I've got a desk-gadget brand that sells online and wants a wind-up puzzle robot. The customer gets it flat, slots it together without tools or glue, winds it up and lets it march across the desk. They want 200,000 kits a year at about $1.50 each from the factory. Most of their returns are crushed parcels and torn pieces, so it has to fit a C5 padded mailer (229 x 162 mm) at no more than 25 mm thick. The part you wind must take a 10 N sideways squeeze in the post. People will also take it apart again, so it should survive ten rebuilds.

Built up, keep it under 90 mm tall with the arms in any position, under 50 mm wide including whatever sticks out for winding, and under 10 g so a fall off the desk does nothing. It should walk at least 200 mm on one winding, at about two full strides a second. Someone will always wind too far, and that mustn't break it or cut the walk below 200 mm. Someone will also force it the wrong way: allow 0.02 N m at the winding end. Allow 0.002 N m at the clockwork's output for people twisting the feet. The brand wants a flat, clean spot on the front for a logo, at least 15 x 12 mm.

The maker is a die-cutting shop with a small moulding room. Their press cuts sheet up to 1 mm thick, and their moulds have no side actions. Hand work is what costs them most, so keep the factory's share of the assembly short.

## Design

The mailer and the walk pull against each other. A walking robot needs depth for a motor and width for its feet, while the parcel allows 25 mm. So the body travels as flat pieces in one card, and only the clockwork travels built up. A moulded body in two halves would assemble faster, but it would ship as a hollow box and leave no puzzle.

For the flat pieces I compare solid board with polypropylene sheet. Board is cheap and prints well, but a slot in it crushes the first time and tears soon after, and torn pieces are what comes back. Polypropylene springs back. I use 0.8 mm sheet, inside the press's 1 mm, with fixed slots that narrow to a 0.7 mm throat, so friction holds the slotted joints. One steel-rule die cuts all 22 pieces in one stroke and leaves them on bridges in a card of 146 x 115 mm. The price asks for that: one tool, one stroke, no sorting. The five colours must then be printed on the sheet first, which is still to be tried.

**Standing on one foot**

The toy weighs about 8 g, or 0.078 N, and at each step all of it stands on one leg. The legs should therefore stand close together. I set the clockwork upright, 8.0 mm thick between two side plates, with the legs 8.2 mm from the centre plane. Turned crosswise, the 24.8 mm case would push each leg out to about 16.6 mm. With the same feet the toy would be 54 mm wide, over the limit.

A foot that ends at the centre plane would tip. Each leg gets two cross bars with low prongs reaching 12.1 mm inward, which is 3.9 mm past the centre. The feet must then pass over each other. The two cranks are half a turn apart with a 1.5 mm throw, so one foot rises 3.0 mm above the other. A prong 1.3 mm high leaves 1.7 mm clear above, before play and tilt, and its tip stops 1.7 mm short of the other foot's post.

Sheet thickness matters here. The weight acting 8.2 mm from the leg gives 0.64 N mm, which bends the 9 mm between hip plate and foot, about 4 mm wide, by roughly 1.3 degrees. At 0.5 mm sheet it would be four times as much.

Each leg hangs on its crank pin, and a slot near its top slides on a fixed tab about 17 mm higher. The pin's 1.5 mm becomes 1.5 x (17 + 24.5) / 17 = 3.7 mm at the sole, each way. Two steps of 7.3 mm give at most 14.6 mm per crank turn; I count on 13. A linkage with separate knees would add pivots for the buyer to fit and would gain nothing on a desk.

**From knob to crank**

Lifting the toy takes 0.078 N x 1.5 mm = 0.12 N mm at the crank. The mainspring gives about 4 N mm after four turns. Geared up 43:10 and 19:13, or 6.3 times, that leaves 0.64 N mm before friction. Four turns give 25 crank turns at most, and I count on 22 because the last part of the spring is too weak to walk.

The spring is a strip of 0.1 x 2.0 mm, 322 mm long. Its outer hook sits in one of eight notches in the pocket wall and slips when overwound. A fixed end would pass the winder's full force into strip and case. At 4 N mm the bending stress alone is 4 / (2 x 0.1² / 6) = 1,200 MPa, and I estimate up to 1,800 as it slips. That calls for hardened and tempered strip of 2,100 MPa.

Winding must not drive the legs backward. A ratchet and click would be two more pieces. Instead one gear runs in oblong holes: winding lifts it 0.7 mm out of mesh with the crank, and running presses it back.

Something must also hold the speed. A star wheel turning 5.5 times as fast as the crank rocks a weighted pallet, whose inertia is the brake. It needs no adjustment at the factory.

The gears have a module of 0.25 and are moulded, with acetal and nylon taking turns so that every mesh pairs unlike plastics. They run in plain moulded holes with 0.08 mm of play, because bushes would cost more than they save here. The case is a spring shell, a middle plate and a gear shell in acetal. All windows open at the rims, so the moulds need no side action. Four posts on the spring shell pass through the other two and are hot-staked, which replaces screws.

The crankshaft is one 1.2 mm stainless wire. Plastic discs with pins would be two more mouldings and two more press fits. The wire goes in straight, since gear and bearings must slide over it, and one die cranks both ends once the case is shut. The jaws hold 1.5 mm of straight wire on each side, so the bearings take no force.

The stem is 1.5 mm C45 steel. A 10 N squeeze on the knob's end acts 19.3 mm from the middle of the near bearing, and 193 N mm / 0.33 mm³ gives about 580 MPa. Soft wire would stay bent, and so would C45 at its usual quenched and tempered 490 MPa. It must be hardened further, which isn't in the model yet.

The knob screws onto the stem by an M1.4 right-hand thread, which winding tightens and the wrong way undoes. The thread is tapped after moulding, one more step for the factory. It starts 2.4 mm inside the knob, where the squeeze leaves 10 N x 6.0 mm = 60 N mm, or about 560 MPa at the thread's 1.03 mm root. At the knob's mouth it would be 84 N mm and about 780 MPa. The stem's plain nose is there to stop at the bottom of the hole, beyond the tapped part, so that the thread doesn't jam. The stem's shoulder reaches the tapped part at the same depth, though, and would wedge there if the nose came out short. The knob's pilot must go deeper before release.

**What the buyer does**

The motor slides into its cradle, and the knob passes through a 5.8 mm hole in the right side plate. That plate then slides until the stem sits in a slot. Both side plates are the same shape, so they can't be mixed up. The stem leaves the right leg no room to swing in, so the leg is first hung on its guide, the arm rest is added, and all three go in together. This is the fiddliest step, and the instructions must show it well.

Front and back plates hook in sideways, and the second side plate shuts them in. Shoulder plate, left leg, hip plate and chest plate follow. Each arm passes over its tab through a keyway while it points up, then turns forward and stays by friction. The head comes last, and nothing needs tools or glue. To service the toy, the buyer takes it apart in reverse; the staked motor is replaced whole.

**Check against the brief**

- Mailer: thickness to be measured. The card fits C5, and the motor lying on it makes 16.4 + 0.8 = 17.2 mm, which leaves 7.8 of the 25 mm for padding and instructions.
- Size: met. The toy is about 74 mm to the head, 81 of the allowed 90 mm with an arm raised, and 41.6 of 50 mm wide from knob to far foot.
- Mass: 8 g by estimate, to be weighed. A fall off the desk, above all onto the knob, is to be tested.
- Logo: met. The white chest plate is 19 mm wide and flat over 15 mm of height, against 15 x 12 mm.
- 10 N on the knob: to be tested, once the stem is specified hard enough for its 580 MPa. The near bearing sees 37 N / (0.6 x 1.5 mm) = 41 MPa. The stem's far end stands 0.2 mm out of the case, in the second side plate's slot, so that it fills its hole's full 0.6 mm: 27 N / (0.6 x 1.5 mm) = 30 MPa. A stem 0.3 mm shorter would have only 0.3 mm of full contact: 27 N / (0.3 x 1.5 mm) = 60 MPa, about where acetal yields.
- Walk: to be tested. I expect 22 x 13 = 286 mm, and 17 x 13 = 221 mm just after the spring has slipped. That it slips unharmed must be shown too.
- Pace: to be tested. It falls as the spring runs down, and my estimates for the wound spring run from 1.3 to 3 strides a second. The pallet's inertia must be set from that test.
- 0.002 N m at the output: to be tested. The floating gear's wheel sees 1.23 N, or about 61 MPa at the root if one tooth takes it all at its tip, close to acetal's limit. It needs more than its 0.8 mm of width, or proof that the teeth share the load.
- 0.02 N m the wrong way: to be tested, and the weakest point. With a fixed knob, on the same count, the nylon idler would see 77 MPa and the floating gear's acetal wheel about 97 MPa, more than either plastic bears. Neighbouring teeth share the load near the tip and friction takes some of it, but I don't rely on that. The knob's thread is tightened by winding with no more than the 4.6 N mm at which the spring slips, so the wrong way undoes it, and the buyer screws it back on. Even with a wound spring adding another 4.6 N mm, the gears see 9.2 of the 20 N mm, which leaves 35 and 45 MPa; whether the knob still comes undone so easily as the acetal creeps and wears has to be tested. So has the fit of its plain bore, which has only 0.02 mm of play on the stem: moulded tight, it would grip and pass more of the 20 N mm to the gears, so it must be drawn wider or reamed.
- Ten rebuilds: to be tested, above all the throats and the leg's click over its pin.
- $1.50: not costed. The single die, the shared side plate, the staked case, the plain bearings and the one-piece crankshaft serve it. The factory's hand work isn't timed either: 14 motor pieces, tapping, staking and cranking. The maker must price it all at 200,000 a year.

Two margins stay thin. Play and leg bend may use about 0.9 of the 1.7 mm between a prong and the other foot's post. The slipping torque also follows the strip's thickness tolerance, from about 3.5 to 4.6 N mm; the 221 mm walk must be worked out again for the thinnest strip.

design.py (build123d, millimetres) builds the pieces and their assembly, and ends with product, the parts list, where each made piece names the folder of its shop programs. Its other words: bodies: what moves as one, the first standing still; joins: how the copies of a body hold; joints: a tree, each at 0 in the pose drawn; loops: pins that close a linkage; couples: gears, screws, belts and cables; followers: pushed along until they touch; springs: their two ends; order: each copy with the way it comes from, and how far; show: about six seconds of the product at work; along: threaded on before the wire is fixed; pushed: stays until it is moved on; yearly: how many are made in a year; spec: the ratings, loads, sizes and flows of such a product; drives: what moves each axis; balances: it walks, flies, swims or balances. Part 1 of 2:

FILE: design.py
"""Wind-up 22 flat pieces that slot together round a clockwork motor."""

from math import acos, atan2, copysign, cos, degrees, hypot, pi, radians, sin, tan

from build123d import *


# Torso sizes: x to the robot's left, y back from the shoulder plate, z up from the motor's two shafts.
# Outlines are corners (u, v) or (u, v, radius); a symmetric one is given by its half, and mirrored about u = 0.

# Sheet and slots
SHEET = 0.8
GRIP = 0.7  # fixed slots narrow to a throat that bites the sheet
SLIDE = 1.0  # slots in which a sheet slides
SLACK = 0.1  # room round what only passes through
LEAD_IN, THROAT_LONG = 0.3, 1.2
BARB = 0.4

# Motor case: spring shell, middle plate and gear shell
CASE_FRONT, CASE_REAR, CASE_TOP, CASE_SIDE = -9.8, 15.0, 7.4, 4.0
CASE_OUTLINE = [(CASE_FRONT, -CASE_TOP, 2), (CASE_REAR, -CASE_TOP, 1.2), (CASE_REAR, CASE_TOP, 1.2), (CASE_FRONT, CASE_TOP, 2)]
MIDDLE = (-1.0, -0.2)  # faces of the middle plate, along x
GEAR_WINDOW, GEAR_WINDOW_TO, DRUM_WINDOW = 5.7, 2.4, 9.4
CASE_WALL, CASE_FLOOR, DRAFT = 0.8, 0.8, 0.6
INSIDE = CASE_SIDE - CASE_FLOOR
POSTS = [(y, z) for y in (-8.0, 13.4) for z in (-5.8, 5.8)]
POST_D, POST_BOSS = 1.2, 1.4  # the posts slip through middle plate and gear shell
STAKE, STAKE_D = (3.1, 3.9), 1.8  # the posts' hot-staked heads, sunk in the gear shell
LUG_FROM, LUG_TO, LUG_HIGH = -6.0, -1.0, 1.6
CORE_OUT, CORE_OUT_LONG, CORE_OUT_WIDE = (9.9, 6.1), 5.0, 0.9  # above and below the drum, against sink marks
PRESS, PLAY = 0.02, 0.08  # on the diameter: hubs on knurled wire (under 2% of strain), and bearings and posts
END_FLOAT = 0.15  # of each arbor, in all
POINT, PIVOT_POINT = 0.2, 0.15  # lead-in of shafts and posts, and of pivots
MOUTH, MOUTH_DEEP = 0.3, 0.2  # lead-in of holes
GATE_D, GATE_STUB, GATE_DIMPLE_D, GATE_DIMPLE = 0.45, 0.2, 0.9, 0.25  # pin gates, and what they leave when they tear off

# Shafts and knob: the knob winds clockwise, as one looks at it
STEM, CRANK = (9.0, 0.0), (1.2, 0.0)
STEM_D, STEM_END, STEM_TIP = 1.5, -20.5, 4.2  # the tip fills its bearing and ends in the side plate's slot
KNOB_THREAD_D, KNOB_PILOT = 1.4, 2.4  # M1.4 right-hand, drawn plain: it passes the stem's bearing, and starts this deep in the knob, where a squeeze bends it less
STEM_NOSE_D, STEM_NOSE = 1.0, 0.8  # plain end, which stops at the bottom of the knob's hole, beyond the tapped part
WIRE_D, THROW, WIRE_BEND_R, CRANK_TIP = 1.2, 1.5, 1.2, 10.2
CRANK_JAW, CRANK_SLOPE = 1.5, 45  # straight wire outside the case, where the cranking die's jaws hold it
SPLINES, SPLINE_LONG, SPLINE_R = 4, 0.9, 0.15
NIB_AT, NIB_ACROSS, NIB_R = 9.15, 1.6, 0.2  # two nibs on each pin, over which the leg clicks
KNOB_FROM, KNOB_LONG, KNOB_D, KNOB_EDGE = -14.5, 8.4, 5.5, 0.5
KNOB_NECK, KNOB_NECK_D = 2.3, 4.0
KNOB_RIBS, KNOB_FLUTE_R, DIMPLE_D, DIMPLE, KNOB_GATE_D = 18, 0.25, 3.2, 0.3, 1.0
STEM_PROFILE = [(0, STEM_END), (STEM_NOSE_D / 2, STEM_END), (STEM_NOSE_D / 2, STEM_END + STEM_NOSE), (KNOB_THREAD_D / 2, STEM_END + STEM_NOSE + POINT),
                (KNOB_THREAD_D / 2, KNOB_FROM - KNOB_PILOT), (STEM_D / 2, KNOB_FROM - KNOB_PILOT + POINT), (STEM_D / 2, STEM_TIP - POINT), (STEM_D / 2 - POINT, STEM_TIP), (0, STEM_TIP)]

# Gear train, each (teeth, profile shift): the crank turns against the stem and 6.3 times as fast, the escape wheel 5.5 times as fast again
MODULE, PRESSURE_ANGLE = 0.25, 20
ADDENDUM, DEDENDUM, ROOT_ROUND = 1.0, 1.45, 0.25  # in modules
BACKLASH = 0.1  # off the gear of each pair that is shifted inward: no mesh binds or drops a tooth while its centres are within 0.1
IDLER_BACKLASH = 0.06  # the idler bears the highest load: it is shifted outward for a thick root, and its centres are spread to suit
MAIN_WHEEL, IDLER_WHEEL = (43, 0.25), (18, 0.25)
FLOAT_PINION, FLOAT_WHEEL = (10, 0.25), (19, -0.15)
CRANK_PINION, CRANK_WHEEL = (13, 0.15), (22, -0.25)
THIRD_PINION, THIRD_WHEEL = (10, 0.25), (20, -0.3)
ESCAPE_PINION = (8, 0.3)
TIER_1, TIER_2, TIER_3 = (-0.05, 0.95), (1.25, 2.05), (2.35, 3.05)  # the three planes of the wheels along x, twice the end float apart
SHOULDERS = (MIDDLE[1] + END_FLOAT / 2, INSIDE - END_FLOAT / 2)  # thrust faces of the arbors
IDLER_BEARING, THIRD_BEARING, ESCAPE_BEARING = 150, 247, 139  # direction from the arbor before
PIVOT_D, PIVOT_END, ARBOR_D, ESCAPE_ARBOR_D = 0.8, 3.9, 1.7, 1.4
CRANK_HUB_D, CRANK_GATE_R = 2.3, 1.7
MAIN_WEB, MAIN_RIM_D, MAIN_THRUST_D, MAIN_BOSS_D, MAIN_GATE_R = 1.0, 8.4, 5.4, 2.5, 1.6
GATE_FLOOR = TIER_3[1] - GATE_DIMPLE  # the gates of main wheel and crank gear lie 0.3 under their thrust faces
SHORT_PIVOT, PALLET_PIVOT = MIDDLE[0] + SLACK, MIDDLE[1] - SLACK  # ends of the pivots in the middle plate
STEM_HOLE, WIRE_HOLE, PIVOT_HOLE, POST_HOLE = STEM_D + PLAY, WIRE_D + PLAY, PIVOT_D + PLAY, POST_D + PLAY
FLOAT_LIFT = 0.7  # winding lifts the floating gear clear of the crank pinion

STAR_TEETH, STAR_TIP, STAR_ROOT, STAR_LAND = 10, 3.4, 2.3, 0.12
GOVERNOR = (-INSIDE + END_FLOAT / 2, MIDDLE[0] - END_FLOAT / 2)  # thrust faces in the spring shell
PALLET_FACES, STAR_FACES = (-3.05, -1.35), (-2.3, -1.35)  # clear of the gates on the short pivots
STAR_SEAT, STAR_SEAT_D, STAR_THRUST_D, STAR_PIVOT = -2.45, 2.4, 4.2, -3.4  # the star stands on a boss, and its gated pivot ends deep in the hole
PALLET_BEARING, PALLET_OFFSET, PALLET_HUB_R, PALLET_SWING = 104, 6.0, 1.3, 8
PALLET_INNER, PALLET_OUTER, PALLET_ARC = 4.0, 5.2, 71
PALLET_TIP, PALLET_TOOTH, PALLET_ROOT, PALLET_SPAN = 3.2, 1.0, 0.9, 3.5  # span in teeth of the star
# The pallet's weight fills the room that its swing leaves between front wall, top wall, drum and crankshaft
PALLET_WEIGHT = [(-4.0, -4.0), (-1.7, -2.0), (-1.7, 2.0), (-3.5, 4.4), (-0.1, 4.2, 0.6), (-0.1, 0),
                 (PALLET_HUB_R, 0), (PALLET_HUB_R, -1.7, 2), (-1.6, -8.3, 0.6), (-4.0, -6.8, 0.6)]

# Mainspring, part wound: 322 long, half filling its pocket; four turns of the knob store 4 N mm, for 22 double steps of 13 mm, or 17 just after it has slipped
STRIP_GRADE = "C100S+QT, 2100 MPa"
STRIP, STRIP_WIDE, STRIP_MODULUS = 0.1, 2.0, 200000
STRIP_EDGE = 0.04  # the strip comes with rounded edges, which slide on shell and middle plate
COIL_PITCH, COIL_TURNS = 0.18, 15
HOOK_R, INNER_HOOK, OUTER_HOOK, OUTER_TAIL = 0.45, 135, 45, 0.3
COLLAR_R, COLLAR_END, COLLAR_CONE, COLLAR_TIP_R = 2.0, -3.05, 0.7, 1.15
NOSE_ARC, COLLAR_RAMP = 145, [(1.2, 14), (1.45, 70), (COLLAR_R, 135)]  # the nose fills the inner hook; the ramp (radius, angle) lifts it out when turned backward
POCKET_R, DRUM_R, NOTCHES, NOTCH_R, NOTCH_DEEP, NOTCH_EDGE = 4.8, 5.9, 8, 0.9, 0.4, 0.3
COILS = [COLLAR_R + STRIP / 2 + (k > 1) * k * COIL_PITCH / 2 for k in range(2 * COIL_TURNS + 1)]  # radius at each half turn; the first lies on the collar
EYE_FREE_R = (1.9, 1.9, 2.6)  # by half turns: the eye is set 0.3 smaller across than it sits and grips the collar even when run down; the third centres it
COIL_MOMENT = 2.3  # N mm in the coils as drawn
BRIDLE_MOMENT, BRIDLE_HALVES = 4.5, 4  # the last two turns are left straighter, and keep the outer hook in its notch until the coils are nearly solid
SPRING_X, SPRING_ANGLE = sum(GOVERNOR) / 2, 32

# Side plate
SIDE_X = CASE_SIDE + SHEET / 2
SIDE_TOP, SIDE_TOP_REAR, SIDE_BACK = 30.0, 12.2, 15.2
MOTOR_BAY = (11.6, 6.6)  # corner of the step that bares the motor's back
SIDE_BOTTOM, SIDE_BOTTOM_FRONT, BOTTOM_STEP = -10.3, -9.5, (5.2, -7.7)
UPPER_TAB, LOWER_TAB, FRONT_TAB_END = (19.4, 24.8), (-2.3, 2.3), -12.2
BACK_TAB, BACK_TAB_END = (11.5, 19.2), 17.2
KNOB_HOLE, KNOB_HOLE_D, STEM_SLOT = (0.8, 0.1), 5.8, 1.9
SPARE_HOLE, SPARE_HOLE_D = (-1.6, -4.8), 3.5

# Front, chest and back plates
FRONT_Y, CHEST_Y, BACK_Y = CASE_FRONT - SHEET / 2, CASE_FRONT - 1.5 * SHEET, SIDE_BACK + SHEET / 2
PLATE_HALF, BACK_TOP, BACK_BOTTOM = 6.3, 26.8, 6.2
CHEST_HALF, CHEST_SIDE, CHEST_HORN = 9.5, (3.5, 18.7), 0.5

# Plates across the torso
CRADLE_Z, CRADLE_TAB, CRADLE_TAB_END = CASE_TOP + SHEET / 2, (-1.5, 3.3), 6.0
CRADLE_REAR, CRADLE_MOUTH = 8.0, 3.6
GUIDE, GUIDE_WIDE, GUIDE_NECK, GUIDE_HEAD, GUIDE_END = (3.3, 17.0), 6.0, 2.1, 4.6, 10.6
REST, REST_TILT, REST_EDGES = (-1.3, 13.7), 132, (-3.4, 2.3)
REST_LOBE, REST_STEP, REST_END = 10.3, (11.6, -2.1), 13.5
REST_WEB, REST_NOTCH = 0.7, 0.8  # root of the legs' slots, depth of the arms' notches
REST_SLOT_OUT = (9.1, 9.6)  # outer side of those slots at root and mouth: a leg can lean out 8 degrees, past the tip of its pin
HIP_Z, HIP_HALF, HIP_FRONT, HIP_REAR, HIP_BAY = -CASE_TOP - SHEET / 2, 10.9, -11.4, 3.0, 5.2
HIP_LEG_SLOT = -8.2
SHOULDER_Z, SHOULDER_HALF, SHOULDER_BOTTOM = 25.8, 10.3, 23.4
SHOULDER_HUMP, HUMP_HALF = 31.4, 1.4
ARM_NECK, ARM_HEAD, ARM_TAB_END = 3.6, 4.4, 13.0
ARM_HOLE_D = ARM_NECK  # the neck's corners bite into the hole and the head's barbs into the face: they hold the arm where it is set
HIP_LAP, SHOULDER_LAP, NECK_LAP, FOOT_LAP = -4.0, 26.7, 29.4, 3.8  # where the slots of a half-lap meet

# Head
HEAD_TOP, HEAD_BOTTOM, HEAD_HALF, CHEEK_HALF = 47.3, 33.7, 7.4, 8.4
EAR_Z, EAR_X, EAR_D, EAR_LAP, STALK = 40.6, 12.25, 4.7, 12.6, 2.1
KEEL_BOTTOM, NECK_HALF, FORK_HALF, FORK_BOTTOM = 33.3, 2.0, 3.5, 26.4

# Arm, about the shoulder, with the forearm upright; its angle counts forward and down
ARM_X = SHOULDER_HALF + GRIP / 2
SHOULDER_D, CLAW, CLAW_D, CLAW_GAP_D = 9.6, (-16.2, 18.2), 11.0, 6.2
ARM_OUTLINE = [(0, 4.6), (-6, 5.6, 20), (-12.0, 6.0, 1.5), (-12.9, 4.2), (-12.8, 9.3, 20), (-13.2, 15), (-19.3, 15), (-19.6, 9.3, 20),
               (-19.2, 2.9, 0.3), (-18.5, 2.9), (-18.0, 0.4, 2.4), (-13.1, 0.6), (-13.0, -1.9, 0.3), (-6, -4.2, 20), (0, -4.7)]
CLAW_MOUTH = [(0, 0), (2.9, 1.1), (6.5, 4.0), (6.5, 7), (0, 7)]
RIGHT_ARM_ANGLE, LEFT_ARM_ANGLE = 0, 62
ARM_AT_EAR, ARM_AT_REST = -49, 65
ARM_AT_KEYWAY = -82  # pointing up, the arm passes over the tab's head by a keyway; the ear then keeps it from coming back there

# Leg, about its crank pin
LEG_X, LEG_TOP, LEG_TOP_HALF, SOLE = 8.2, 22.0, 3.4, -24.5
LEG_SLOT, LEG_SLOT_WIDE, PIN_HOLE_D = (13.2, 20.3), 2.5, 1.4
THIGH_BACK = [(1.6, -7), (4.3, -1, 4), (4.3, 6, 20)]
THIGH_FRONT = [(-LEG_TOP_HALF, 12.2, 2), (-4.2, 10, 2), (-4.0, 0, 4), (-5.3, -3.5, 4), (-4.6, -7)]
KNEE, KNEE_D = (-1.4, -8.6), 6.8
FOOT_TOP, FOOT_HALF, TOE, TOE_Z, BAR_Y = -16.7, 11.3, 12.7, -21.7, 9.9
SHIN = [(2.3, FOOT_TOP), (0.7, -11), (-3.4, -11), (-2.1, FOOT_TOP)]
LEG_LIFT = 0.2  # the foot bars carry, the leg's own edge stays clear
CRANK_ANGLE = 173

# Foot bar, outward from its leg and up from the sole; the prongs reach past the centre plane and step over each other, 1.7 clear above and 1.7 short of the other post
FIN_OUT, FIN_TOP_OUT, FIN_LOW, FIN_HIGH = 10.5, 10.1, 6.5, 7.7
POST_HIGH, POST_TOP_IN, POST_IN = 7.0, -1.7, -2.6
PRONG_HIGH, PRONG_IN, PRONG_TIP = 1.3, -12.1, 0.8


def polar(radius, angle, about=(0, 0)):
    return about[0] + radius * cos(radians(angle)), about[1] + radius * sin(radians(angle))


def bearing(a, b):
    """Direction from a to b."""
    return degrees(atan2(b[1] - a[1], b[0] - a[0]))


def centres(a, b):
    return MODULE * ((a[0] + b[0]) / 2 + a[1] + b[1])


def meshed(angle, at, gear, other_at, other):
    """The angle at which the other gear meshes with one that stands at this angle."""
    line = bearing(at, other_at)
    return line + 180 + 180 / other[0] - (angle - line) * gear[0] / other[0]


# Arbors: the floating gear lies above the crank, so that its weight and the running idler press it into mesh
IDLER = polar(centres(MAIN_WHEEL, IDLER_WHEEL), IDLER_BEARING, STEM)
_idler, _crank, _base = centres(IDLER_WHEEL, FLOAT_PINION), centres(FLOAT_WHEEL, CRANK_PINION), hypot(IDLER[0] - CRANK[0], IDLER[1] - CRANK[1])
FLOAT_BEARING = bearing(IDLER, CRANK) - degrees(acos((_idler**2 + _base**2 - _crank**2) / (2 * _idler * _base)))
FLOAT = polar(_idler, FLOAT_BEARING, IDLER)
FLOAT_WAY = FLOAT_BEARING - 90 - degrees(FLOAT_LIFT / _idler) / 2  # a chord about the idler
FLOAT_SLOT = polar(PLAY / 2, FLOAT_WAY, FLOAT), polar(FLOAT_LIFT, FLOAT_WAY, FLOAT)  # its lower end stops the pivot on the true centre
THIRD = polar(centres(CRANK_WHEEL, THIRD_PINION), THIRD_BEARING, CRANK)
ESCAPE = polar(centres(THIRD_WHEEL, ESCAPE_PINION), ESCAPE_BEARING, THIRD)
PALLET = polar(PALLET_OFFSET, PALLET_BEARING, ESCAPE)
IDLER_ANGLE = meshed(SPRING_ANGLE, STEM, MAIN_WHEEL, IDLER, IDLER_WHEEL)
FLOAT_ANGLE = meshed(IDLER_ANGLE, IDLER, IDLER_WHEEL, FLOAT, FLOAT_PINION)
CRANK_GEAR_ANGLE = meshed(FLOAT_ANGLE, FLOAT, FLOAT_WHEEL, CRANK, CRANK_PINION)
THIRD_ANGLE = meshed(CRANK_GEAR_ANGLE, CRANK, CRANK_WHEEL, THIRD, THIRD_PINION)
ESCAPE_ANGLE = meshed(THIRD_ANGLE, THIRD, THIRD_WHEEL, ESCAPE, ESCAPE_PINION)
STAR_ANGLE = PALLET_BEARING - ESCAPE_ANGLE  # the pallet stands at mid swing
PLATE_HOLES_BELOW = [(PALLET, PIVOT_HOLE), (ESCAPE, MODULE * (ESCAPE_PINION[0] + 4.5)), *[(at, POST_HOLE) for at in POSTS]]  # of the middle plate, entered from the spring shell


def whole(half):
    """A symmetric outline from its half."""
    return [p for p in half if p[0]] + [(-p[0], *p[1:]) for p in reversed(half) if p[0]]


def rounded(corners):
    """A face from corners, each with its radius."""
    with BuildSketch() as sketch:
        with BuildLine():
            Polyline(*[c[:2] for c in corners], close=True)
        make_face()
        for u, v, radius in [c for c in corners if len(c) == 3]:
            fillet(sketch.vertices().sort_by_distance((u, v, 0))[0], radius)
    face = sketch.face()
    return face if face.normal_at().Z > 0 else -face


def slit(mouth, root, throat=GRIP):
    """A slot from an edge to its root, with a flared mouth."""
    deep, half = hypot(root[0] - mouth[0], root[1] - mouth[1]), throat / 2
    flared = [(half + LEAD_IN, -1), (half + LEAD_IN, 0), (half, 2 * LEAD_IN), (max(throat, SHEET) / 2, deep)]
    return Location(mouth, bearing(mouth, root) - 90) * rounded(whole(flared))


def mortise(at, edges, tilt=0):
    """A closed slot for a plate with these edges: its rounded nose enters the free middle, and wedges into a throat at each end."""
    low, high, free = edges[0] - SLACK, edges[1] + SLACK, SHEET + SLACK
    return Location(at, tilt - 90) * rounded(whole([(GRIP / 2, low), (free / 2, low + THROAT_LONG), (free / 2, high - THROAT_LONG), (GRIP / 2, high)]))


def barbed_tab(edge, end, low, high, low_grip, high_grip):
    """A tab on an upright edge, with a barb behind the sheets that lie on each side of it."""
    way = 1 if end > edge else -1
    below, above = edge + way * low_grip, edge + way * high_grip
    return rounded([(edge - way, low), (below, low), (below, low - BARB), (end, low, 0.5),
                    (end, high, 0.5), (above, high + BARB), (above, high), (edge - way, high)])


def gear(teeth, shift, backlash=0):
    """Involute teeth with round roots, the first on +x."""
    pitch = MODULE * teeth / 2
    base, tip, root = pitch * cos(radians(PRESSURE_ANGLE)), pitch + MODULE * (ADDENDUM + shift), pitch - MODULE * (DEDENDUM - shift)
    thick = MODULE * (pi / 2 + 2 * shift * tan(radians(PRESSURE_ANGLE))) - (BACKLASH if shift < 0 else backlash)
    involute = lambda r: tan(acos(base / r)) - acos(base / r)
    half = lambda r: degrees(thick / (2 * pitch) + involute(pitch) - involute(max(r, base)))
    low = root + MODULE * ROOT_ROUND
    foot = max(base, low)
    with BuildSketch() as sketch:
        with BuildLine():
            for k in range(teeth):
                at = k * 360 / teeth
                for side in (-1, 1):
                    ThreePointArc(*[polar(r, at + side * half(r)) for r in (foot, (foot + tip) / 2, tip)])
                    if low < base:
                        Line(polar(low, at + side * half(low)), polar(base, at + side * half(base)))
                Line(polar(tip, at - half(tip)), polar(tip, at + half(tip)))
                ThreePointArc(polar(low, at + half(low)), polar(root, at + 180 / teeth), polar(low, at + 360 / teeth - half(low)))
        make_face()
    face = sketch.face()
    return face if face.normal_at().Z > 0 else -face


def disc(diameter):
    return Face(Wire.make_circle(diameter / 2))


def tier(face, low, high, mode=Mode.ADD):
    """Extrudes a face between two heights of the part being built."""
    extrude(face.moved(Pos(0, 0, low)), amount=high - low, dir=(0, 0, 1), mode=mode)


def rims(builder, diameters, *heights):
    """The round edges of these diameters at these heights."""
    circles = builder.edges().filter_by(GeomType.CIRCLE)
    return [e for e in circles if any(abs(2 * e.radius - d) < 1e-3 for d in diameters) and any(abs(e.arc_center.Z - z) < 1e-3 for z in heights)]


# Flat pieces: each lies in XY, about its middle plane


def make_side_plate():
    corners = [(CASE_FRONT, SIDE_BOTTOM_FRONT), (HIP_LAP, SIDE_BOTTOM), (BOTTOM_STEP[0], SIDE_BOTTOM), BOTTOM_STEP, (MOTOR_BAY[0], BOTTOM_STEP[1]), MOTOR_BAY,
               (SIDE_BACK, MOTOR_BAY[1]), (SIDE_BACK, BACK_TOP), (SIDE_TOP_REAR, BACK_TOP), (SIDE_TOP_REAR, SIDE_TOP), (CASE_FRONT, SIDE_TOP)]
    with BuildPart() as plate:
        with BuildSketch():
            add(rounded([(*corner, 0.4) for corner in corners]))
            add(barbed_tab(CASE_FRONT, FRONT_TAB_END, *UPPER_TAB, 2 * SHEET, SHEET))
            add(barbed_tab(CASE_FRONT, FRONT_TAB_END, *LOWER_TAB, SHEET, 2 * SHEET))
            add(barbed_tab(SIDE_BACK, BACK_TAB_END, *BACK_TAB, SHEET, SHEET))
            add(slit((0, SIDE_TOP), (0, SHOULDER_LAP)), mode=Mode.SUBTRACT)
            add(slit((CASE_FRONT, HIP_Z), (HIP_LAP, HIP_Z)), mode=Mode.SUBTRACT)
            # Keyhole: the knob passes the round end, and the stem slides back into the slot
            with Locations(KNOB_HOLE):
                Circle(KNOB_HOLE_D / 2, mode=Mode.SUBTRACT)
            SlotCenterPoint(((CRANK[0] + STEM[0]) / 2, 0), STEM, STEM_SLOT, mode=Mode.SUBTRACT)
            with Locations(SPARE_HOLE):
                Circle(SPARE_HOLE_D / 2, mode=Mode.SUBTRACT)
            # Mortises for cradle, leg guide and arm rest
            add(mortise((0, CRADLE_Z), CRADLE_TAB), mode=Mode.SUBTRACT)
            add(mortise(GUIDE, (-GUIDE_WIDE / 2, GUIDE_WIDE / 2)), mode=Mode.SUBTRACT)
            add(mortise(REST, REST_EDGES, REST_TILT), mode=Mode.SUBTRACT)
        extrude(amount=SHEET / 2, both=True)
    return plate.part


def make_motor_cradle():
    front, rear = CRADLE_TAB
    with BuildPart() as cradle:
        with BuildSketch():
            add(rounded(whole([(CASE_SIDE, CASE_FRONT, 0.5), (CASE_SIDE, front), (CRADLE_TAB_END, front, 0.6), (CRADLE_TAB_END, rear, 0.6), (CASE_SIDE, rear), (CASE_SIDE, CRADLE_REAR, 1)])))
            # Stepped cut-out, whose narrow part takes the motor's lug
            with Locations((0, CASE_FRONT)):
                Rectangle(CRADLE_MOUTH, 2 * (LUG_FROM - CASE_FRONT), mode=Mode.SUBTRACT)
            add(slit((sum(MIDDLE) / 2, LUG_FROM), (sum(MIDDLE) / 2, LUG_TO)), mode=Mode.SUBTRACT)
        extrude(amount=SHEET / 2, both=True)
    return cradle.part


def make_leg_guide():
    inner, outer = LEG_X - SLIDE / 2, LEG_X + SLIDE / 2
    with BuildPart() as guide:
        with BuildSketch():
            RectangleRounded(2 * inner, GUIDE_WIDE, 0.5)
            Rectangle(2 * outer, GUIDE_NECK)
            for side in (-1, 1):
                add(rounded([(side * outer, -GUIDE_HEAD / 2, 0.2), (side * GUIDE_END, -GUIDE_HEAD / 2, 1.5), (side * GUIDE_END, GUIDE_HEAD / 2, 1.5), (side * outer, GUIDE_HEAD / 2, 0.2)]))
        extrude(amount=SHEET / 2, both=True)
    return guide.part


def make_arm_rest():
    low, high = REST_EDGES
    inner, notch_in, notch_out = LEG_X - SLIDE / 2 - SLACK, ARM_X - SLIDE / 2 - SLACK, ARM_X + SLIDE / 2 + SLACK
    with BuildPart() as rest:
        with BuildSketch():
            add(rounded(whole([(REST_LOBE, low, 0.6), (*REST_STEP, 0.8), (REST_END, REST_STEP[1], 0.9), (REST_END, high, 0.9), (notch_out, high, 0.4), (notch_out, high - REST_NOTCH),
                               (notch_in, high - REST_NOTCH), (notch_in, high, 0.4)])))
            for side in (-1, 1):
                slot = [(inner - LEAD_IN, low), (inner, low + 2 * LEAD_IN), (inner, REST_WEB), (REST_SLOT_OUT[0], REST_WEB), (REST_SLOT_OUT[1], low)]
                add(rounded([(side * x, v) for x, v in slot]), mode=Mode.SUBTRACT)
        extrude(amount=SHEET / 2, both=True)
    return rest.part


def make_shoulder_plate():
    head = SHOULDER_HALF + GRIP
    with BuildPart() as plate:
        with BuildSketch():
            add(rounded(whole([(SHOULDER_HALF, SHOULDER_BOTTOM, 0.3), (SHOULDER_HALF, SIDE_TOP, 0.4), (SIDE_X + SHEET / 2, SIDE_TOP, 2), (HUMP_HALF, SHOULDER_HUMP, 1)])))
            with Locations((0, SHOULDER_Z)):
                Rectangle(2 * head, ARM_NECK)
            for side in (-1, 1):
                barbs = [(side * head, SHOULDER_Z - side * up * ARM_HEAD / 2) for up in (1, -1)]
                with BuildLine():
                    ThreePointArc(barbs[0], (side * ARM_TAB_END, SHOULDER_Z), barbs[1])
                    Line(barbs[1], barbs[0])
                make_face()
            for side in (-1, 1):
                add(slit((side * SIDE_X, SHOULDER_BOTTOM), (side * SIDE_X, SHOULDER_LAP)), mode=Mode.SUBTRACT)
            add(slit((0, SHOULDER_HUMP), (0, NECK_LAP)), mode=Mode.SUBTRACT)
        extrude(amount=SHEET / 2, both=True)
    return plate.part


def make_hip_plate():
    bay = FRONT_Y - SHEET / 2
    with BuildPart() as plate:
        with BuildSketch():
            add(rounded(whole([(HIP_BAY, bay, 0.3), (HIP_BAY, HIP_FRONT, 0.3), (HIP_HALF, HIP_FRONT, 1.5), (HIP_HALF, HIP_REAR, 0.8)])))
            for side in (-1, 1):
                add(slit((side * SIDE_X, HIP_REAR), (side * SIDE_X, HIP_LAP)), mode=Mode.SUBTRACT)
                add(slit((side * LEG_X, HIP_REAR), (side * LEG_X, HIP_LEG_SLOT), SLIDE), mode=Mode.SUBTRACT)
        extrude(amount=SHEET / 2, both=True)
    return plate.part


def make_front_plate():
    with BuildPart() as plate:
        with BuildSketch():
            add(rounded(whole([(PLATE_HALF, -CASE_TOP, 0.8), (PLATE_HALF, LOWER_TAB[0], 1.2), (CASE_SIDE, LOWER_TAB[0]),
                               (CASE_SIDE, UPPER_TAB[1]), (PLATE_HALF, UPPER_TAB[1], 1.2), (PLATE_HALF, SIDE_TOP, 0.9)])))
        extrude(amount=SHEET / 2, both=True)
    return plate.part


def make_chest_plate():
    notch, low, high = SIDE_X + SHEET / 2, LOWER_TAB[1], UPPER_TAB[0]
    with BuildPart() as plate:
        with BuildSketch():
            add(rounded(whole([(notch, low), (notch, low - CHEST_HORN, 0.2), (CHEST_HALF, CHEST_SIDE[0], 1.3),
                               (CHEST_HALF, CHEST_SIDE[1], 1.3), (notch, high + CHEST_HORN, 0.2), (notch, high)])))
        extrude(amount=SHEET / 2, both=True)
    return plate.part


def make_back_plate():
    with BuildPart() as plate:
        with BuildSketch():
            add(rounded(whole([(CASE_SIDE, CASE_TOP, 0.5), (CASE_SIDE, BACK_BOTTOM, 0.5), (PLATE_HALF, BACK_BOTTOM, 1.2), (PLATE_HALF, BACK_TAB[0], 0.9), (CASE_SIDE, BACK_TAB[0]),
                               (CASE_SIDE, BACK_TAB[1]), (PLATE_HALF, BACK_TAB[1], 0.9), (PLATE_HALF, BACK_TOP, 1.1)])))
        extrude(amount=SHEET / 2, both=True)
    return plate.part


def make_face_plate():
    with BuildPart() as face:
        with BuildSketch():
            add(rounded(whole([(HEAD_HALF, HEAD_BOTTOM, 0.3), (CHEEK_HALF, EAR_Z - STALK / 2, 0.5), (EAR_X, EAR_Z - STALK / 2),
                               (EAR_X, EAR_Z + STALK / 2), (CHEEK_HALF, EAR_Z + STALK / 2, 0.5), (HEAD_HALF, HEAD_TOP, 0.3)])))
            with Locations((-EAR_X, EAR_Z), (EAR_X, EAR_Z)):
                Circle(EAR_D / 2)
            for side in (-1, 1):
                add(slit((side * (EAR_X + EAR_D / 2), EAR_Z), (side * EAR_LAP, EAR_Z)), mode=Mode.SUBTRACT)
            add(slit((0, HEAD_BOTTOM), (0, EAR_Z)), mode=Mode.SUBTRACT)
        extrude(amount=SHEET / 2, both=True)
    return face.part


def make_head_keel():
    with BuildPart() as keel:
        with BuildSketch():
            add(rounded(whole([(FORK_HALF, FORK_BOTTOM, 1.2), (FORK_HALF, NECK_LAP, 1), (NECK_HALF, SHOULDER_HUMP, 1), (NECK_HALF, KEEL_BOTTOM, 0.3),
                               (HEAD_HALF, KEEL_BOTTOM, 0.3), (CHEEK_HALF, EAR_Z, 10), (HEAD_HALF, HEAD_TOP, 0.3)])))
            add(slit((0, HEAD_TOP), (0, EAR_Z)), mode=Mode.SUBTRACT)
            add(slit((0, FORK_BOTTOM), (0, NECK_LAP)), mode=Mode.SUBTRACT)
        extrude(amount=SHEET / 2, both=True)
    return keel.part


def make_ear_disc():
    with BuildPart() as ear:
        with BuildSketch():
            Circle(EAR_D / 2)
            add(slit((-EAR_D / 2, 0), (0, 0)), mode=Mode.SUBTRACT)
        extrude(amount=SHEET / 2, both=True)
    return ear.part


def make_arm():
    with BuildPart() as arm:
        with BuildSketch():
            add(rounded(ARM_OUTLINE))
            Circle(SHOULDER_D / 2)
            Circle(ARM_HOLE_D / 2, mode=Mode.SUBTRACT)
            Rectangle(SLIDE, ARM_HEAD + 2 * SLACK, rotation=-ARM_AT_KEYWAY, mode=Mode.SUBTRACT)
            with Locations(CLAW):
                Circle(CLAW_D / 2)
                Circle(CLAW_GAP_D / 2, mode=Mode.SUBTRACT)
                add(rounded(whole(CLAW_MOUTH)), mode=Mode.SUBTRACT)
        extrude(amount=SHEET / 2, both=True)
    return arm.part


def make_leg():
    crown, edge = LEG_TOP - LEG_TOP_HALF, SOLE + LEG_LIFT
    with BuildPart() as leg:
        with BuildSketch():
            add(rounded([*THIGH_BACK, (LEG_TOP_HALF, crown), (-LEG_TOP_HALF, crown), *THIGH_FRONT]))
            with Locations((0, crown)):
                Circle(LEG_TOP_HALF)
            with Locations(KNEE):
                Circle(KNEE_D / 2)
            add(rounded(SHIN))
            add(rounded(whole([(FOOT_HALF, edge, 0.3), (TOE, TOE_Z, 1), (FOOT_HALF, FOOT_TOP, 0.5)])))
            Circle(PIN_HOLE_D / 2, mode=Mode.SUBTRACT)
            with Locations((0, sum(LEG_SLOT) / 2)):
                SlotOverall(LEG_SLOT[1] - LEG_SLOT[0], LEG_SLOT_WIDE, rotation=90, mode=Mode.SUBTRACT)
            for side in (-1, 1):
                add(slit((side * BAR_Y, edge), (side * BAR_Y, SOLE + FOOT_LAP)), mode=Mode.SUBTRACT)
        extrude(amount=SHEET / 2, both=True)
    return leg.part


def make_foot_bar():
    with BuildPart() as bar:
        with BuildSketch():
            add(rounded([(PRONG_IN, 0, 0.2), (FIN_OUT, 0, 0.2), (FIN_TOP_OUT, FIN_LOW, 0.4), (0, FIN_HIGH), (0, POST_HIGH),
                         (POST_TOP_IN, POST_HIGH, 0.5), (POST_IN, PRONG_HIGH, 0.4), (PRONG_IN + PRONG_TIP, PRONG_HIGH, 0.6)]))
            add(slit((0, FIN_HIGH), (0, FOOT_LAP)), mode=Mode.SUBTRACT)
        extrude(amount=SHEET / 2, both=True)
    return bar.part


# Motor pieces: XY is the torso's y and z, Z runs along the shafts


def case_room(inset=0):
    """Inside of the case's wall, less the bosses of its posts."""
    wall, boss = CASE_WALL + inset, POST_BOSS + inset
    front, rear, top = CASE_FRONT + wall, CASE_REAR - wall, CASE_TOP - wall
    ahead, behind, below = POSTS[0][0] + boss, POSTS[-1][0] - boss, POSTS[-1][1] - boss
    upper = [(rear, below, 0.4), (behind, below, POST_BOSS), (behind, top, 0.4), (ahead, top, 0.4), (ahead, below, POST_BOSS), (front, below, 0.4)]
    return rounded(upper + [(y, -z, r) for y, z, r in reversed(upper)])


def opening(at, diameter, to=None):
    """A round hole's face, or an oblong one that reaches to a second centre."""
    with BuildSketch() as sketch:
        if to:
            SlotCenterPoint(((at[0] + to[0]) / 2, (at[1] + to[1]) / 2), to, diameter)
        else:
            with Locations(at):
                Circle(diameter / 2)
    return sketch.face()


def mouth(at, diameter, height, way, to=None):
    """The lead-in of a hole that starts at this height and runs up (1) or down (-1)."""
    face = opening(at, diameter + 2 * MOUTH, to).moved(Pos(0, 0, height))
    return Solid.extrude_taper(face if way > 0 else -face, (0, 0, way * MOUTH_DEEP), degrees(atan2(MOUTH, MOUTH_DEEP)))


def bore(at, diameter, start, end, to=None):
    """Cuts a hole in the part being built, with a lead-in where it starts."""
    add(mouth(at, diameter, start, copysign(1, end - start), to), mode=Mode.SUBTRACT)
    tier(opening(at, diameter, to), *sorted((start, end)), Mode.SUBTRACT)


def pivots(builder, low, high):
    """Pointed pivots through the part being built."""
    tier(disc(PIVOT_D), low, high)
    chamfer(rims(builder, [PIVOT_D], low, high), PIVOT_POINT)


def gate_ring(radius):
    """Three pin gates round a bore."""
    return [polar(radius, angle) for angle in (60, 180, 300)]


def make_spring_shell():
    with BuildPart() as shell:
        tier(rounded(CASE_OUTLINE), -CASE_SIDE, MIDDLE[0])
        # Room of the governor, and the recess that bares the drum at the rear
        with BuildSketch(Plane.XY.offset(-INSIDE)) as room:
            add(case_room())
            with Locations((STEM[0] - POCKET_R / 2, 0)):
                Rectangle(CASE_REAR, 2 * CASE_TOP, align=(Align.MIN, Align.CENTER), mode=Mode.SUBTRACT)
            with Locations((CASE_REAR, 0)):
                Rectangle(2 * POCKET_R, DRUM_WINDOW)
            with Locations(STEM):
                Circle(DRUM_R, mode=Mode.SUBTRACT)
            fillet([v for v in room.vertices() if 0 < v.X < CASE_REAR and abs(v.Y) > 1], 0.3)
            with Locations(CORE_OUT, (CORE_OUT[0], -CORE_OUT[1])):
                SlotOverall(CORE_OUT_LONG, CORE_OUT_WIDE)
        extrude(amount=INSIDE, mode=Mode.SUBTRACT)
        # Spring pocket: overwound, the outer hook slips from notch to notch
        with BuildSketch(Plane.XY.offset(-INSIDE)) as pocket:
            with Locations(STEM):
                Circle(POCKET_R)
                with PolarLocations(POCKET_R + NOTCH_DEEP - NOTCH_R, NOTCHES, 180 / NOTCHES):
                    Circle(NOTCH_R)
            fillet([v for v in pocket.vertices() if abs(hypot(v.X - STEM[0], v.Y) - POCKET_R) < 1e-3 and abs(v.Y) > 1e-3], NOTCH_EDGE)
        extrude(amount=INSIDE, mode=Mode.SUBTRACT)
        add(mouth(STEM, 2 * (POCKET_R - PLAY), MIDDLE[0], -1), mode=Mode.SUBTRACT)
        tier(opening(ESCAPE, STAR_SEAT_D), -INSIDE, STAR_SEAT)
        bore(ESCAPE, PIVOT_HOLE, STAR_SEAT, -CASE_SIDE)
        for at, diameter in ((STEM, STEM_HOLE), (CRANK, WIRE_HOLE), (PALLET, PIVOT_HOLE)):
            bore(at, diameter, -INSIDE, -CASE_SIDE)
        for at in POSTS:
            tier(opening(at, POST_D), MIDDLE[0], STAKE[0])
            tier(opening(at, STAKE_D), *STAKE)
    return shell.part


def make_middle_plate():
    with BuildPart() as plate:
        with BuildSketch(Plane.XY.offset(MIDDLE[0])):
            add(rounded(CASE_OUTLINE))
            add(rounded([(LUG_FROM, 0), (LUG_TO, 0), (LUG_TO, CASE_TOP + LUG_HIGH, 0.5), (LUG_FROM, CASE_TOP + LUG_HIGH, 0.5)]))
        extrude(amount=MIDDLE[1] - MIDDLE[0])
        for at, diameter in PLATE_HOLES_BELOW:
            bore(at, diameter, *MIDDLE)
        for at, diameter in ((STEM, 2 * COLLAR_R + PLAY + SLACK), (CRANK, WIRE_D + 2 * SLACK), (IDLER, PIVOT_HOLE), (THIRD, PIVOT_HOLE)):
            bore(at, diameter, MIDDLE[1], MIDDLE[0])
        bore(FLOAT_SLOT[0], PIVOT_HOLE, MIDDLE[1], MIDDLE[0], FLOAT_SLOT[1])
    return plate.part


def make_gear_shell():
    with BuildPart() as shell:
        extrude(rounded(CASE_OUTLINE).moved(Pos(0, 0, MIDDLE[1])), amount=CASE_SIDE - MIDDLE[1], taper=DRAFT)
        loft([Pos(0, 0, MIDDLE[1]) * case_room(), Pos(0, 0, INSIDE) * case_room((INSIDE - MIDDLE[1]) * tan(radians(DRAFT)))], ruled=True, mode=Mode.SUBTRACT)
        # The main wheel reaches into a window of the rear wall
        with BuildSketch(Plane.XY.offset(MIDDLE[1])):
            with Locations((CASE_REAR, 0)):
                Rectangle(4 * CASE_WALL, GEAR_WINDOW)
        extrude(amount=GEAR_WINDOW_TO - MIDDLE[1], mode=Mode.SUBTRACT)
        for at, diameter in ((STEM, STEM_HOLE), (CRANK, WIRE_HOLE), (IDLER, PIVOT_HOLE), (THIRD, PIVOT_HOLE), (ESCAPE, PIVOT_HOLE)):
            bore(at, diameter, INSIDE, CASE_SIDE)
        bore(FLOAT_SLOT[0], PIVOT_HOLE, INSIDE, CASE_SIDE, FLOAT_SLOT[1])
        for at in POSTS:
            bore(at, POST_HOLE, MIDDLE[1], STAKE[0])
            tier(opening(at, STAKE_D + SLACK), STAKE[0], CASE_SIDE, Mode.SUBTRACT)
    return shell.part


def make_main_wheel():
    nose = HOOK_R - STRIP / 2
    with BuildPart() as wheel:
        # Collar: a ratchet tooth with an undercut nose for the spring's inner hook, and a cone that opens the eye at any angle
        with BuildSketch(Plane.XY.offset(COLLAR_END)):
            with BuildLine():
                tooth = CenterArc((COLLAR_R - nose, 0), nose, 0, NOSE_ARC)
                ramp = ThreePointArc(*[polar(*spot) for spot in COLLAR_RAMP])
                Line(tooth @ 1, ramp @ 0)
                CenterArc((0, 0), COLLAR_R, COLLAR_RAMP[-1][1], 360 - COLLAR_RAMP[-1][1])
            make_face()
        extrude(amount=SHOULDERS[0] - COLLAR_END, dir=(0, 0, 1))
        with BuildSketch(Plane.XZ):
            add(rounded([(COLLAR_TIP_R, COLLAR_END), (2 * COLLAR_R - COLLAR_TIP_R, COLLAR_END), (2 * COLLAR_R - COLLAR_TIP_R, COLLAR_END + 2 * COLLAR_CONE)]))
        revolve(axis=Axis.Z, mode=Mode.SUBTRACT)
        tier(disc(MAIN_THRUST_D), SHOULDERS[0], TIER_1[0])
        tier(gear(*MAIN_WHEEL), TIER_1[0], TIER_2[1])
        tier(disc(MAIN_RIM_D), TIER_1[0] + MAIN_WEB, TIER_2[1], Mode.SUBTRACT)
        tier(disc(2 * COLLAR_R), TIER_1[0], GATE_FLOOR)
        fillet(rims(wheel, [2 * COLLAR_R, MAIN_RIM_D], TIER_1[0] + MAIN_WEB), 0.4)
        tier(disc(MAIN_BOSS_D), GATE_FLOOR, SHOULDERS[1])
        for at in gate_ring(MAIN_GATE_R):
            tier(opening(at, GATE_D), GATE_FLOOR, GATE_FLOOR + GATE_STUB)
        # The collar's bore pilots the stem into the hub
        tier(disc(STEM_D - PRESS), -CASE_SIDE, CASE_SIDE, Mode.SUBTRACT)
        tier(disc(STEM_D + PRESS), -CASE_SIDE, TIER_1[0], Mode.SUBTRACT)
        chamfer(rims(wheel, [STEM_D + PRESS], COLLAR_END), POINT)
    return wheel.part


def make_idler():
    with BuildPart() as arbor:
        pivots(arbor, SHORT_PIVOT, PIVOT_END)
        tier(disc(ARBOR_D), *SHOULDERS)
        tier(gear(*IDLER_WHEEL, IDLER_BACKLASH), *TIER_1)
    return arbor.part


def make_floating_gear():
    with BuildPart() as arbor:
        pivots(arbor, SHORT_PIVOT, PIVOT_END)
        tier(disc(ARBOR_D), *SHOULDERS)
        tier(gear(*FLOAT_PINION), TIER_1[0], TIER_2[0])
        tier(gear(*FLOAT_WHEEL), *TIER_2)
    return arbor.part


def make_crank_gear():
    with BuildPart() as arbor:
        tier(disc(CRANK_HUB_D), *SHOULDERS)
        tier(gear(*CRANK_PINION), TIER_2[0], TIER_3[0])
        tier(gear(*CRANK_WHEEL), *TIER_3)
        for at in gate_ring(CRANK_GATE_R):
            tier(opening(at, GATE_DIMPLE_D), GATE_FLOOR, TIER_3[1], Mode.SUBTRACT)
            tier(opening(at, GATE_D), GATE_FLOOR, GATE_FLOOR + GATE_STUB)
        bore((0, 0), WIRE_D - PRESS, SHOULDERS[1], SHOULDERS[0])
    return arbor.part


def make_third_gear():
    with BuildPart() as arbor:
        pivots(arbor, SHORT_PIVOT, PIVOT_END)
        tier(disc(ARBOR_D), *SHOULDERS)
        tier(gear(*THIRD_WHEEL), *TIER_1)
        tier(gear(*THIRD_PINION), TIER_1[1], TIER_3[1])
    return arbor.part


def make_escape_wheel():
    step, land = 360 / STAR_TEETH, degrees(STAR_LAND / STAR_TIP) / 2
    star = [polar(r, STAR_ANGLE + k * step + a) for k in range(STAR_TEETH) for r, a in ((STAR_TIP, -land), (STAR_TIP, land), (STAR_ROOT, step / 2))]
    with BuildPart() as arbor:
        pivots(arbor, STAR_PIVOT, PIVOT_END)
        tier(disc(ARBOR_D), STAR_SEAT + END_FLOAT / 2, STAR_FACES[0])
        tier(rounded(star), *STAR_FACES)
        tier(disc(STAR_THRUST_D), STAR_FACES[1], GOVERNOR[1])
        tier(gear(*ESCAPE_PINION), GOVERNOR[1], TIER_1[1])
        tier(disc(ESCAPE_ARBOR_D), TIER_1[1], TIER_3[1])
    return arbor.part


def make_pallet():
    wheel, half_span = (-PALLET_OFFSET, 0), PALLET_SPAN * 180 / STAR_TEETH
    with BuildPart() as pallet:
        pivots(pallet, -PIVOT_END, PALLET_PIVOT)
        tier(disc(ARBOR_D), *GOVERNOR)
        with BuildSketch(Plane.XY.offset(PALLET_FACES[0])):
            with BuildLine():
                arcs = [CenterArc(wheel, r, -PALLET_ARC, 2 * PALLET_ARC) for r in (PALLET_INNER, PALLET_OUTER)]
                for end in (0, 1):
                    Line(arcs[0] @ end, arcs[1] @ end)
            make_face()
            Circle(PALLET_HUB_R)
            add(rounded(PALLET_WEIGHT))
            with Locations(wheel):
                with PolarLocations(PALLET_TIP, 2, -half_span, 2 * half_span, endpoint=True):
                    add(rounded([(0, -STAR_LAND / 2), (PALLET_TOOTH, -PALLET_ROOT / 2), (PALLET_TOOTH, PALLET_ROOT / 2), (0, STAR_LAND / 2)]))
        extrude(amount=PALLET_FACES[1] - PALLET_FACES[0])
    return pallet.part


def make_mainspring():
    """It runs outward against the way it is wound."""
    with BuildPart() as spring:
        with BuildLine() as path:
            CenterArc((COILS[0] - HOOK_R, 0), HOOK_R, INNER_HOOK, -INNER_HOOK)
            for k, (start, end) in enumerate(zip(COILS, COILS[1:])):
                CenterArc(((start - end) / 2 * (-1) ** k, 0), (start + end) / 2, 180 * (k % 2), -180)
            hook = CenterArc((COILS[-1] + HOOK_R, 0), HOOK_R, 180, OUTER_HOOK)
            PolarLine(hook @ 1, OUTER_TAIL, OUTER_HOOK - 90)
        with BuildSketch(Plane(path.line @ 0, x_dir=(0, 0, 1), z_dir=path.line % 0)):
            RectangleRounded(STRIP_WIDE, STRIP, STRIP_EDGE)
        sweep(path=path.wire())
    return spring.part


def make_stem():
    with BuildPart() as stem:
        with BuildSketch(Plane.XZ):
            add(rounded(STEM_PROFILE))
        revolve(axis=Axis.Z)
    return stem.part


def make_crankshaft():
    corner = CASE_SIDE + CRANK_JAW + WIRE_BEND_R * tan(radians(CRANK_SLOPE / 2))
    half = [(0, 0, corner), (THROW, 0, corner + THROW / tan(radians(CRANK_SLOPE))), (THROW, 0, CRANK_TIP)]
    with BuildPart() as shaft:
        with BuildLine() as path:
            FilletPolyline(*[(-x, 0, -z) for x, _, z in reversed(half)], *half, radius=WIRE_BEND_R)
        with BuildSketch(Plane.XY.offset(-CRANK_TIP)):
            with Locations((-THROW, 0)):
                Circle(WIRE_D / 2)
        sweep(path=path.wire())
        for tip in (0, -1):
            chamfer(shaft.faces().sort_by(Axis.Z)[tip].edges(), POINT)
        # Splined tips, and the nibs behind them
        for side in (-1, 1):
            with BuildSketch(Plane((side * THROW, 0, side * CRANK_TIP), z_dir=(0, 0, -side))):
                with PolarLocations(WIRE_D / 2, SPLINES, 180 / SPLINES):
                    Circle(SPLINE_R)
            extrude(amount=SPLINE_LONG, mode=Mode.SUBTRACT)
            with BuildSketch(Plane.XY.offset(side * NIB_AT)):
                with Locations((side * THROW, 0)):
                    SlotOverall(NIB_ACROSS, 2 * NIB_R, rotation=90)
            extrude(amount=NIB_R / 2, both=True)
    return shaft.part


def make_knob():
    """From its neck at Z = 0 outward."""
    with BuildPart() as knob:
        with BuildSketch(Plane.XY.offset(KNOB_NECK)):
            Circle(KNOB_D / 2)
        extrude(amount=KNOB_LONG - KNOB_NECK, taper=DRAFT)
        tier(disc(KNOB_NECK_D), 0, KNOB_NECK)
        fillet(knob.edges().group_by(Axis.Z)[0] + knob.edges().group_by(Axis.Z)[-1], KNOB_EDGE)
        with BuildSketch(Plane.XY.offset(KNOB_NECK)):
            with PolarLocations(KNOB_D / 2, KNOB_RIBS):
                Circle(KNOB_FLUTE_R)
        extrude(amount=KNOB_LONG - KNOB_NECK, taper=-DRAFT, mode=Mode.SUBTRACT)
        tier(disc(DIMPLE_D), KNOB_LONG - DIMPLE, KNOB_LONG, Mode.SUBTRACT)
        tier(disc(KNOB_GATE_D), KNOB_LONG - DIMPLE, KNOB_LONG - DIMPLE + GATE_STUB)
        # Pilot for the stem, tapped part, and the plain end where the stem's nose stops
        bore((0, 0), STEM_D + PRESS, 0, KNOB_PILOT)
        tier(disc(KNOB_THREAD_D - PRESS), KNOB_PILOT, KNOB_FROM - STEM_END - STEM_NOSE, Mode.SUBTRACT)
        tier(disc(STEM_NOSE_D + SLACK), KNOB_PILOT, KNOB_FROM - STEM_END, Mode.SUBTRACT)
        fillet(rims(knob, [KNOB_NECK_D], KNOB_NECK), 0.3)
    return knob.part



RIGHT_PIN, LEFT_PIN = polar(THROW, CRANK_ANGLE, CRANK), polar(-THROW, CRANK_ANGLE, CRANK)
RIGHT_LEG_ANGLE, LEFT_LEG_ANGLE = bearing(RIGHT_PIN, GUIDE) - 90, bearing(LEFT_PIN, GUIDE) - 90
HEEL = polar(BAR_Y + SHEET / 2, RIGHT_LEG_ANGLE, polar(SOLE, RIGHT_LEG_ANGLE + 90, RIGHT_PIN))
TIPTOE = polar(-BAR_Y - SHEET / 2, LEFT_LEG_ANGLE, polar(SOLE, LEFT_LEG_ANGLE + 90, LEFT_PIN))
TORSO = Rot(-bearing(TIPTOE, HEEL), 0, 0) * Pos(0, -(HEEL[0] + TIPTOE[0]) / 2, -(HEEL[1] + TIPTOE[1]) / 2)


def lengthwise(x, at=(0, 0), angle=0):
    """Place of a piece that lies in the torso's y and z."""
    return TORSO * Location(Plane.YZ.offset(x)) * Location(at, angle)


def crosswise(at, tilt):
    """Place of a piece that runs across the torso: level at a tilt of 0, upright at 90."""
    return TORSO * Pos(0, *at) * Rot(tilt, 0, 0)


def foot_bar_place(side, pin, angle, y):
    return crosswise(pin, angle) * Pos(side * LEG_X, y, SOLE) * Rot(0, 0, 90 - 90 * side) * Rot(90, 0, 0)


def point(x, at):
    return list((TORSO * Pos(x, *at)).position)


def way(angle):
    """A direction in the torso's y and z: 0 is back, 90 up."""
    return list(Vector(point(0, polar(1, angle))) - TORSO.position)

if __name__ == "__main__":
    side_plate, ear_disc, arm, leg, foot_bar = make_side_plate(), make_ear_disc(), make_arm(), make_leg(), make_foot_bar()
    assembly = Compound(children=[
        lengthwise(-SIDE_X) * side_plate,  # Side plate-1
        lengthwise(SIDE_X) * side_plate,  # Side plate-2
        crosswise((0, CRADLE_Z), 0) * make_motor_cradle(),  # Motor cradle-1
        crosswise(GUIDE, 0) * make_leg_guide(),  # Leg guide-1
        crosswise(REST, REST_TILT) * make_arm_rest(),  # Arm rest-1
        crosswise((0, 0), 90) * make_shoulder_plate(),  # Shoulder plate-1
        crosswise((0, HIP_Z), 0) * make_hip_plate(),  # Hip plate-1
        crosswise((FRONT_Y, 0), 90) * make_front_plate(),  # Front plate-1
        crosswise((CHEST_Y, 0), 90) * make_chest_plate(),  # Chest plate-1
        crosswise((BACK_Y, 0), 90) * make_back_plate(),  # Back plate-1
        crosswise((0, 0), 90) * make_face_plate(),  # Face plate-1
        lengthwise(0) * make_head_keel(),  # Head keel-1
        TORSO * Pos(-EAR_LAP, 0, EAR_Z) * Rot(0, 0, 180) * ear_disc,  # Ear disc-1
        TORSO * Pos(EAR_LAP, 0, EAR_Z) * ear_disc,  # Ear disc-2
        lengthwise(-ARM_X, (0, SHOULDER_Z), RIGHT_ARM_ANGLE) * arm,  # Arm-1
        lengthwise(ARM_X, (0, SHOULDER_Z), LEFT_ARM_ANGLE) * arm,  # Arm-2
        lengthwise(-LEG_X, RIGHT_PIN, RIGHT_LEG_ANGLE) * leg,  # Leg-1
        lengthwise(LEG_X, LEFT_PIN, LEFT_LEG_ANGLE) * leg,  # Leg-2
        *[foot_bar_place(-1, RIGHT_PIN, RIGHT_LEG_ANGLE, y) * foot_bar for y in (-BAR_Y, BAR_Y)],  # Foot bar
        *[foot_bar_place(1, LEFT_PIN, LEFT_LEG_ANGLE, y) * foot_bar for y in (-BAR_Y, BAR_Y)],  # Foot bar
        lengthwise(0) * make_spring_shell(),  # Spring shell-1
        lengthwise(0) * make_middle_plate(),  # Middle plate-1
        lengthwise(0) * make_gear_shell(),  # Gear shell-1
        lengthwise(SPRING_X, STEM, SPRING_ANGLE) * make_mainspring(),  # Mainspring-1
        lengthwise(0, STEM) * make_stem(),  # Stem-1
        lengthwise(0, STEM, SPRING_ANGLE) * make_main_wheel(),  # Main wheel-1
        lengthwise(KNOB_FROM, STEM) * Rot(180, 0, 0) * make_knob(),  # Knob-1
        lengthwise(0, IDLER, IDLER_ANGLE) * make_idler(),  # Idler-1
        lengthwise(0, FLOAT, FLOAT_ANGLE) * make_floating_gear(),  # Floating gear-1
        lengthwise(0, CRANK, CRANK_ANGLE - 180) * make_crankshaft(),  # Crankshaft-1
        lengthwise(0, CRANK, CRANK_GEAR_ANGLE) * make_crank_gear(),  # Crank gear-1
        lengthwise(0, THIRD, THIRD_ANGLE) * make_third_gear(),  # Third gear-1
        lengthwise(0, ESCAPE, ESCAPE_ANGLE) * make_escape_wheel(),  # Escape wheel-1
        lengthwise(0, PALLET, PALLET_BEARING) * make_pallet(),  # Pallet-1
    ])

BLUE, GREY, BLACK, RED, WHITE = "#2f4a94 plastic", "#8b8c94 plastic", "#38373c plastic", "#b8302c plastic", "#f1f1ee plastic"
LEFT, RIGHT, UP, AHEAD, BEHIND = [1, 0, 0], [-1, 0, 0], way(90), way(180), way(0)
SIDES = ["Side plate-1", "Side plate-2"]


def made(name, material, finish, **more):
    return {name: {"folder": name.lower().replace(" ", "_"), "material": material, "finish": finish, **more}}


def flat(name, finish, **more):
    return made(name, "PP", finish, **more)


def hinge(name, on, moves, x, at, **more):
    return {"name": name, "type": "hinge", "on": on, "moves": moves, "at": point(x, at), "axis": LEFT, **more}


def put(copy, direction, travel):
    return {"put": [copy], "from": direction, "travel": travel}


def swung(leg, side, angle):
    """A leg goes over the guide's head while it points straight back, and is swung down."""
    return {**put(leg, side, 6), "turn": {"at": point(0, GUIDE), "axis": LEFT, "angle": 90 - angle}}


def keyed(arm, side, angle):
    """An arm goes over the tab's head while it points up, and is turned forward."""
    return {**put(arm, side, 6), "turn": {"at": point(0, (0, SHOULDER_Z)), "axis": LEFT, "angle": ARM_AT_KEYWAY - angle}}


def couple(follows, drive, follower, driver, between):
    return {"follows": follows, "drive": drive, "ratio": -driver[0] / follower[0], "between": between}


product = {
    "name": "Wind-up",
    "yearly": 200000,
    "pieces": {
        **flat("Side plate", BLUE), **flat("Motor cradle", BLUE), **flat("Leg guide", BLUE), **flat("Arm rest", BLUE), **flat("Shoulder plate", BLUE),
        **flat("Hip plate", BLUE), **flat("Front plate", BLUE), **flat("Chest plate", WHITE), **flat("Back plate", BLUE), **flat("Face plate", BLUE),
        **flat("Head keel", BLUE), **flat("Ear disc", RED), **flat("Arm", GREY), **flat("Leg", GREY, flexible=True), **flat("Foot bar", BLACK),
        **made("Spring shell", "acetal (POM)", WHITE, set=True), **made("Middle plate", "acetal (POM)", WHITE), **made("Gear shell", "acetal (POM)", WHITE),
        # Acetal and nylon take turns along the train
        **made("Main wheel", "acetal (POM)", WHITE), **made("Idler", "PA6", WHITE), **made("Floating gear", "acetal (POM)", WHITE), **made("Crank gear", "PA6", WHITE),
        **made("Third gear", "acetal (POM)", WHITE), **made("Escape wheel", "PA6", WHITE), **made("Pallet", "acetal (POM)", WHITE), **made("Knob", "acetal (POM)", WHITE),
        **made("Mainspring", "spring steel", "spring steel", flexible=True),
        **made("Stem", "steel C45", "nickel"), **made("Crankshaft", "stainless steel 304", "stainless steel", set=True),
    },
    "bodies": {
        "torso": SIDES,
        "crank": ["Crankshaft-1", "Crank gear-1"],
        "right leg": ["Leg-1", "Foot bar-1", "Foot bar-2"],
        "left leg": ["Leg-2", "Foot bar-3", "Foot bar-4"],
        "right arm": ["Arm-1"],
        "left arm": ["Arm-2"],
        "stem": ["Stem-1", "Main wheel-1", "Knob-1"],
        "idler": ["Idler-1"],
        "floating gear": ["Floating gear-1"],
        "third gear": ["Third gear-1"],
        "escape wheel": ["Escape wheel-1"],
        "pallet": ["Pallet-1"],
    },
    "joins": [
        *[[plate, side, "press"] for plate in ("Motor cradle-1", "Leg guide-1", "Arm rest-1", "Shoulder plate-1", "Hip plate-1") for side in SIDES],
        *[["Chest plate-1", side, "snap"] for side in SIDES],  # front and back plates are shut in between the side plates, behind the barbs
        ["Head keel-1", "Shoulder plate-1", "press"], ["Face plate-1", "Head keel-1", "press"],
        ["Ear disc-1", "Face plate-1", "press"], ["Ear disc-2", "Face plate-1", "press"],
        *[[f"Foot bar-{k + 1}", f"Leg-{k // 2 + 1}", "press"] for k in range(4)],
        ["Spring shell-1", "Gear shell-1", "stake"],
        ["Main wheel-1", "Stem-1", "press"], ["Knob-1", "Stem-1", "press"], ["Crank gear-1", "Crankshaft-1", "press"],  # the knob screws on: its thread, drawn plain, is entered as a press fit
    ],
    "joints": [
        hinge("crank", "torso", "crank", 0, CRANK),
        hinge("right leg", "crank", "right leg", -LEG_X, RIGHT_PIN),
        hinge("left leg", "crank", "left leg", LEG_X, LEFT_PIN),
        hinge("right shoulder", "torso", "right arm", -ARM_X, (0, SHOULDER_Z), range=[ARM_AT_EAR - RIGHT_ARM_ANGLE, ARM_AT_REST - RIGHT_ARM_ANGLE], holds_by=["Shoulder plate-1", "Arm-1"]),
        hinge("left shoulder", "torso", "left arm", ARM_X, (0, SHOULDER_Z), range=[ARM_AT_EAR - LEFT_ARM_ANGLE, ARM_AT_REST - LEFT_ARM_ANGLE], holds_by=["Shoulder plate-1", "Arm-2"]),
        hinge("stem", "torso", "stem", 0, STEM),
        hinge("idler", "torso", "idler", 0, IDLER),
        hinge("floating gear", "torso", "floating gear", 0, FLOAT),  # as it runs; in winding it also slides up its slots, and the crank stands still
        hinge("third gear", "torso", "third gear", 0, THIRD),
        hinge("escape wheel", "torso", "escape wheel", 0, ESCAPE),
        hinge("pallet", "torso", "pallet", SPRING_X, PALLET, range=[-PALLET_SWING, PALLET_SWING]),
    ],
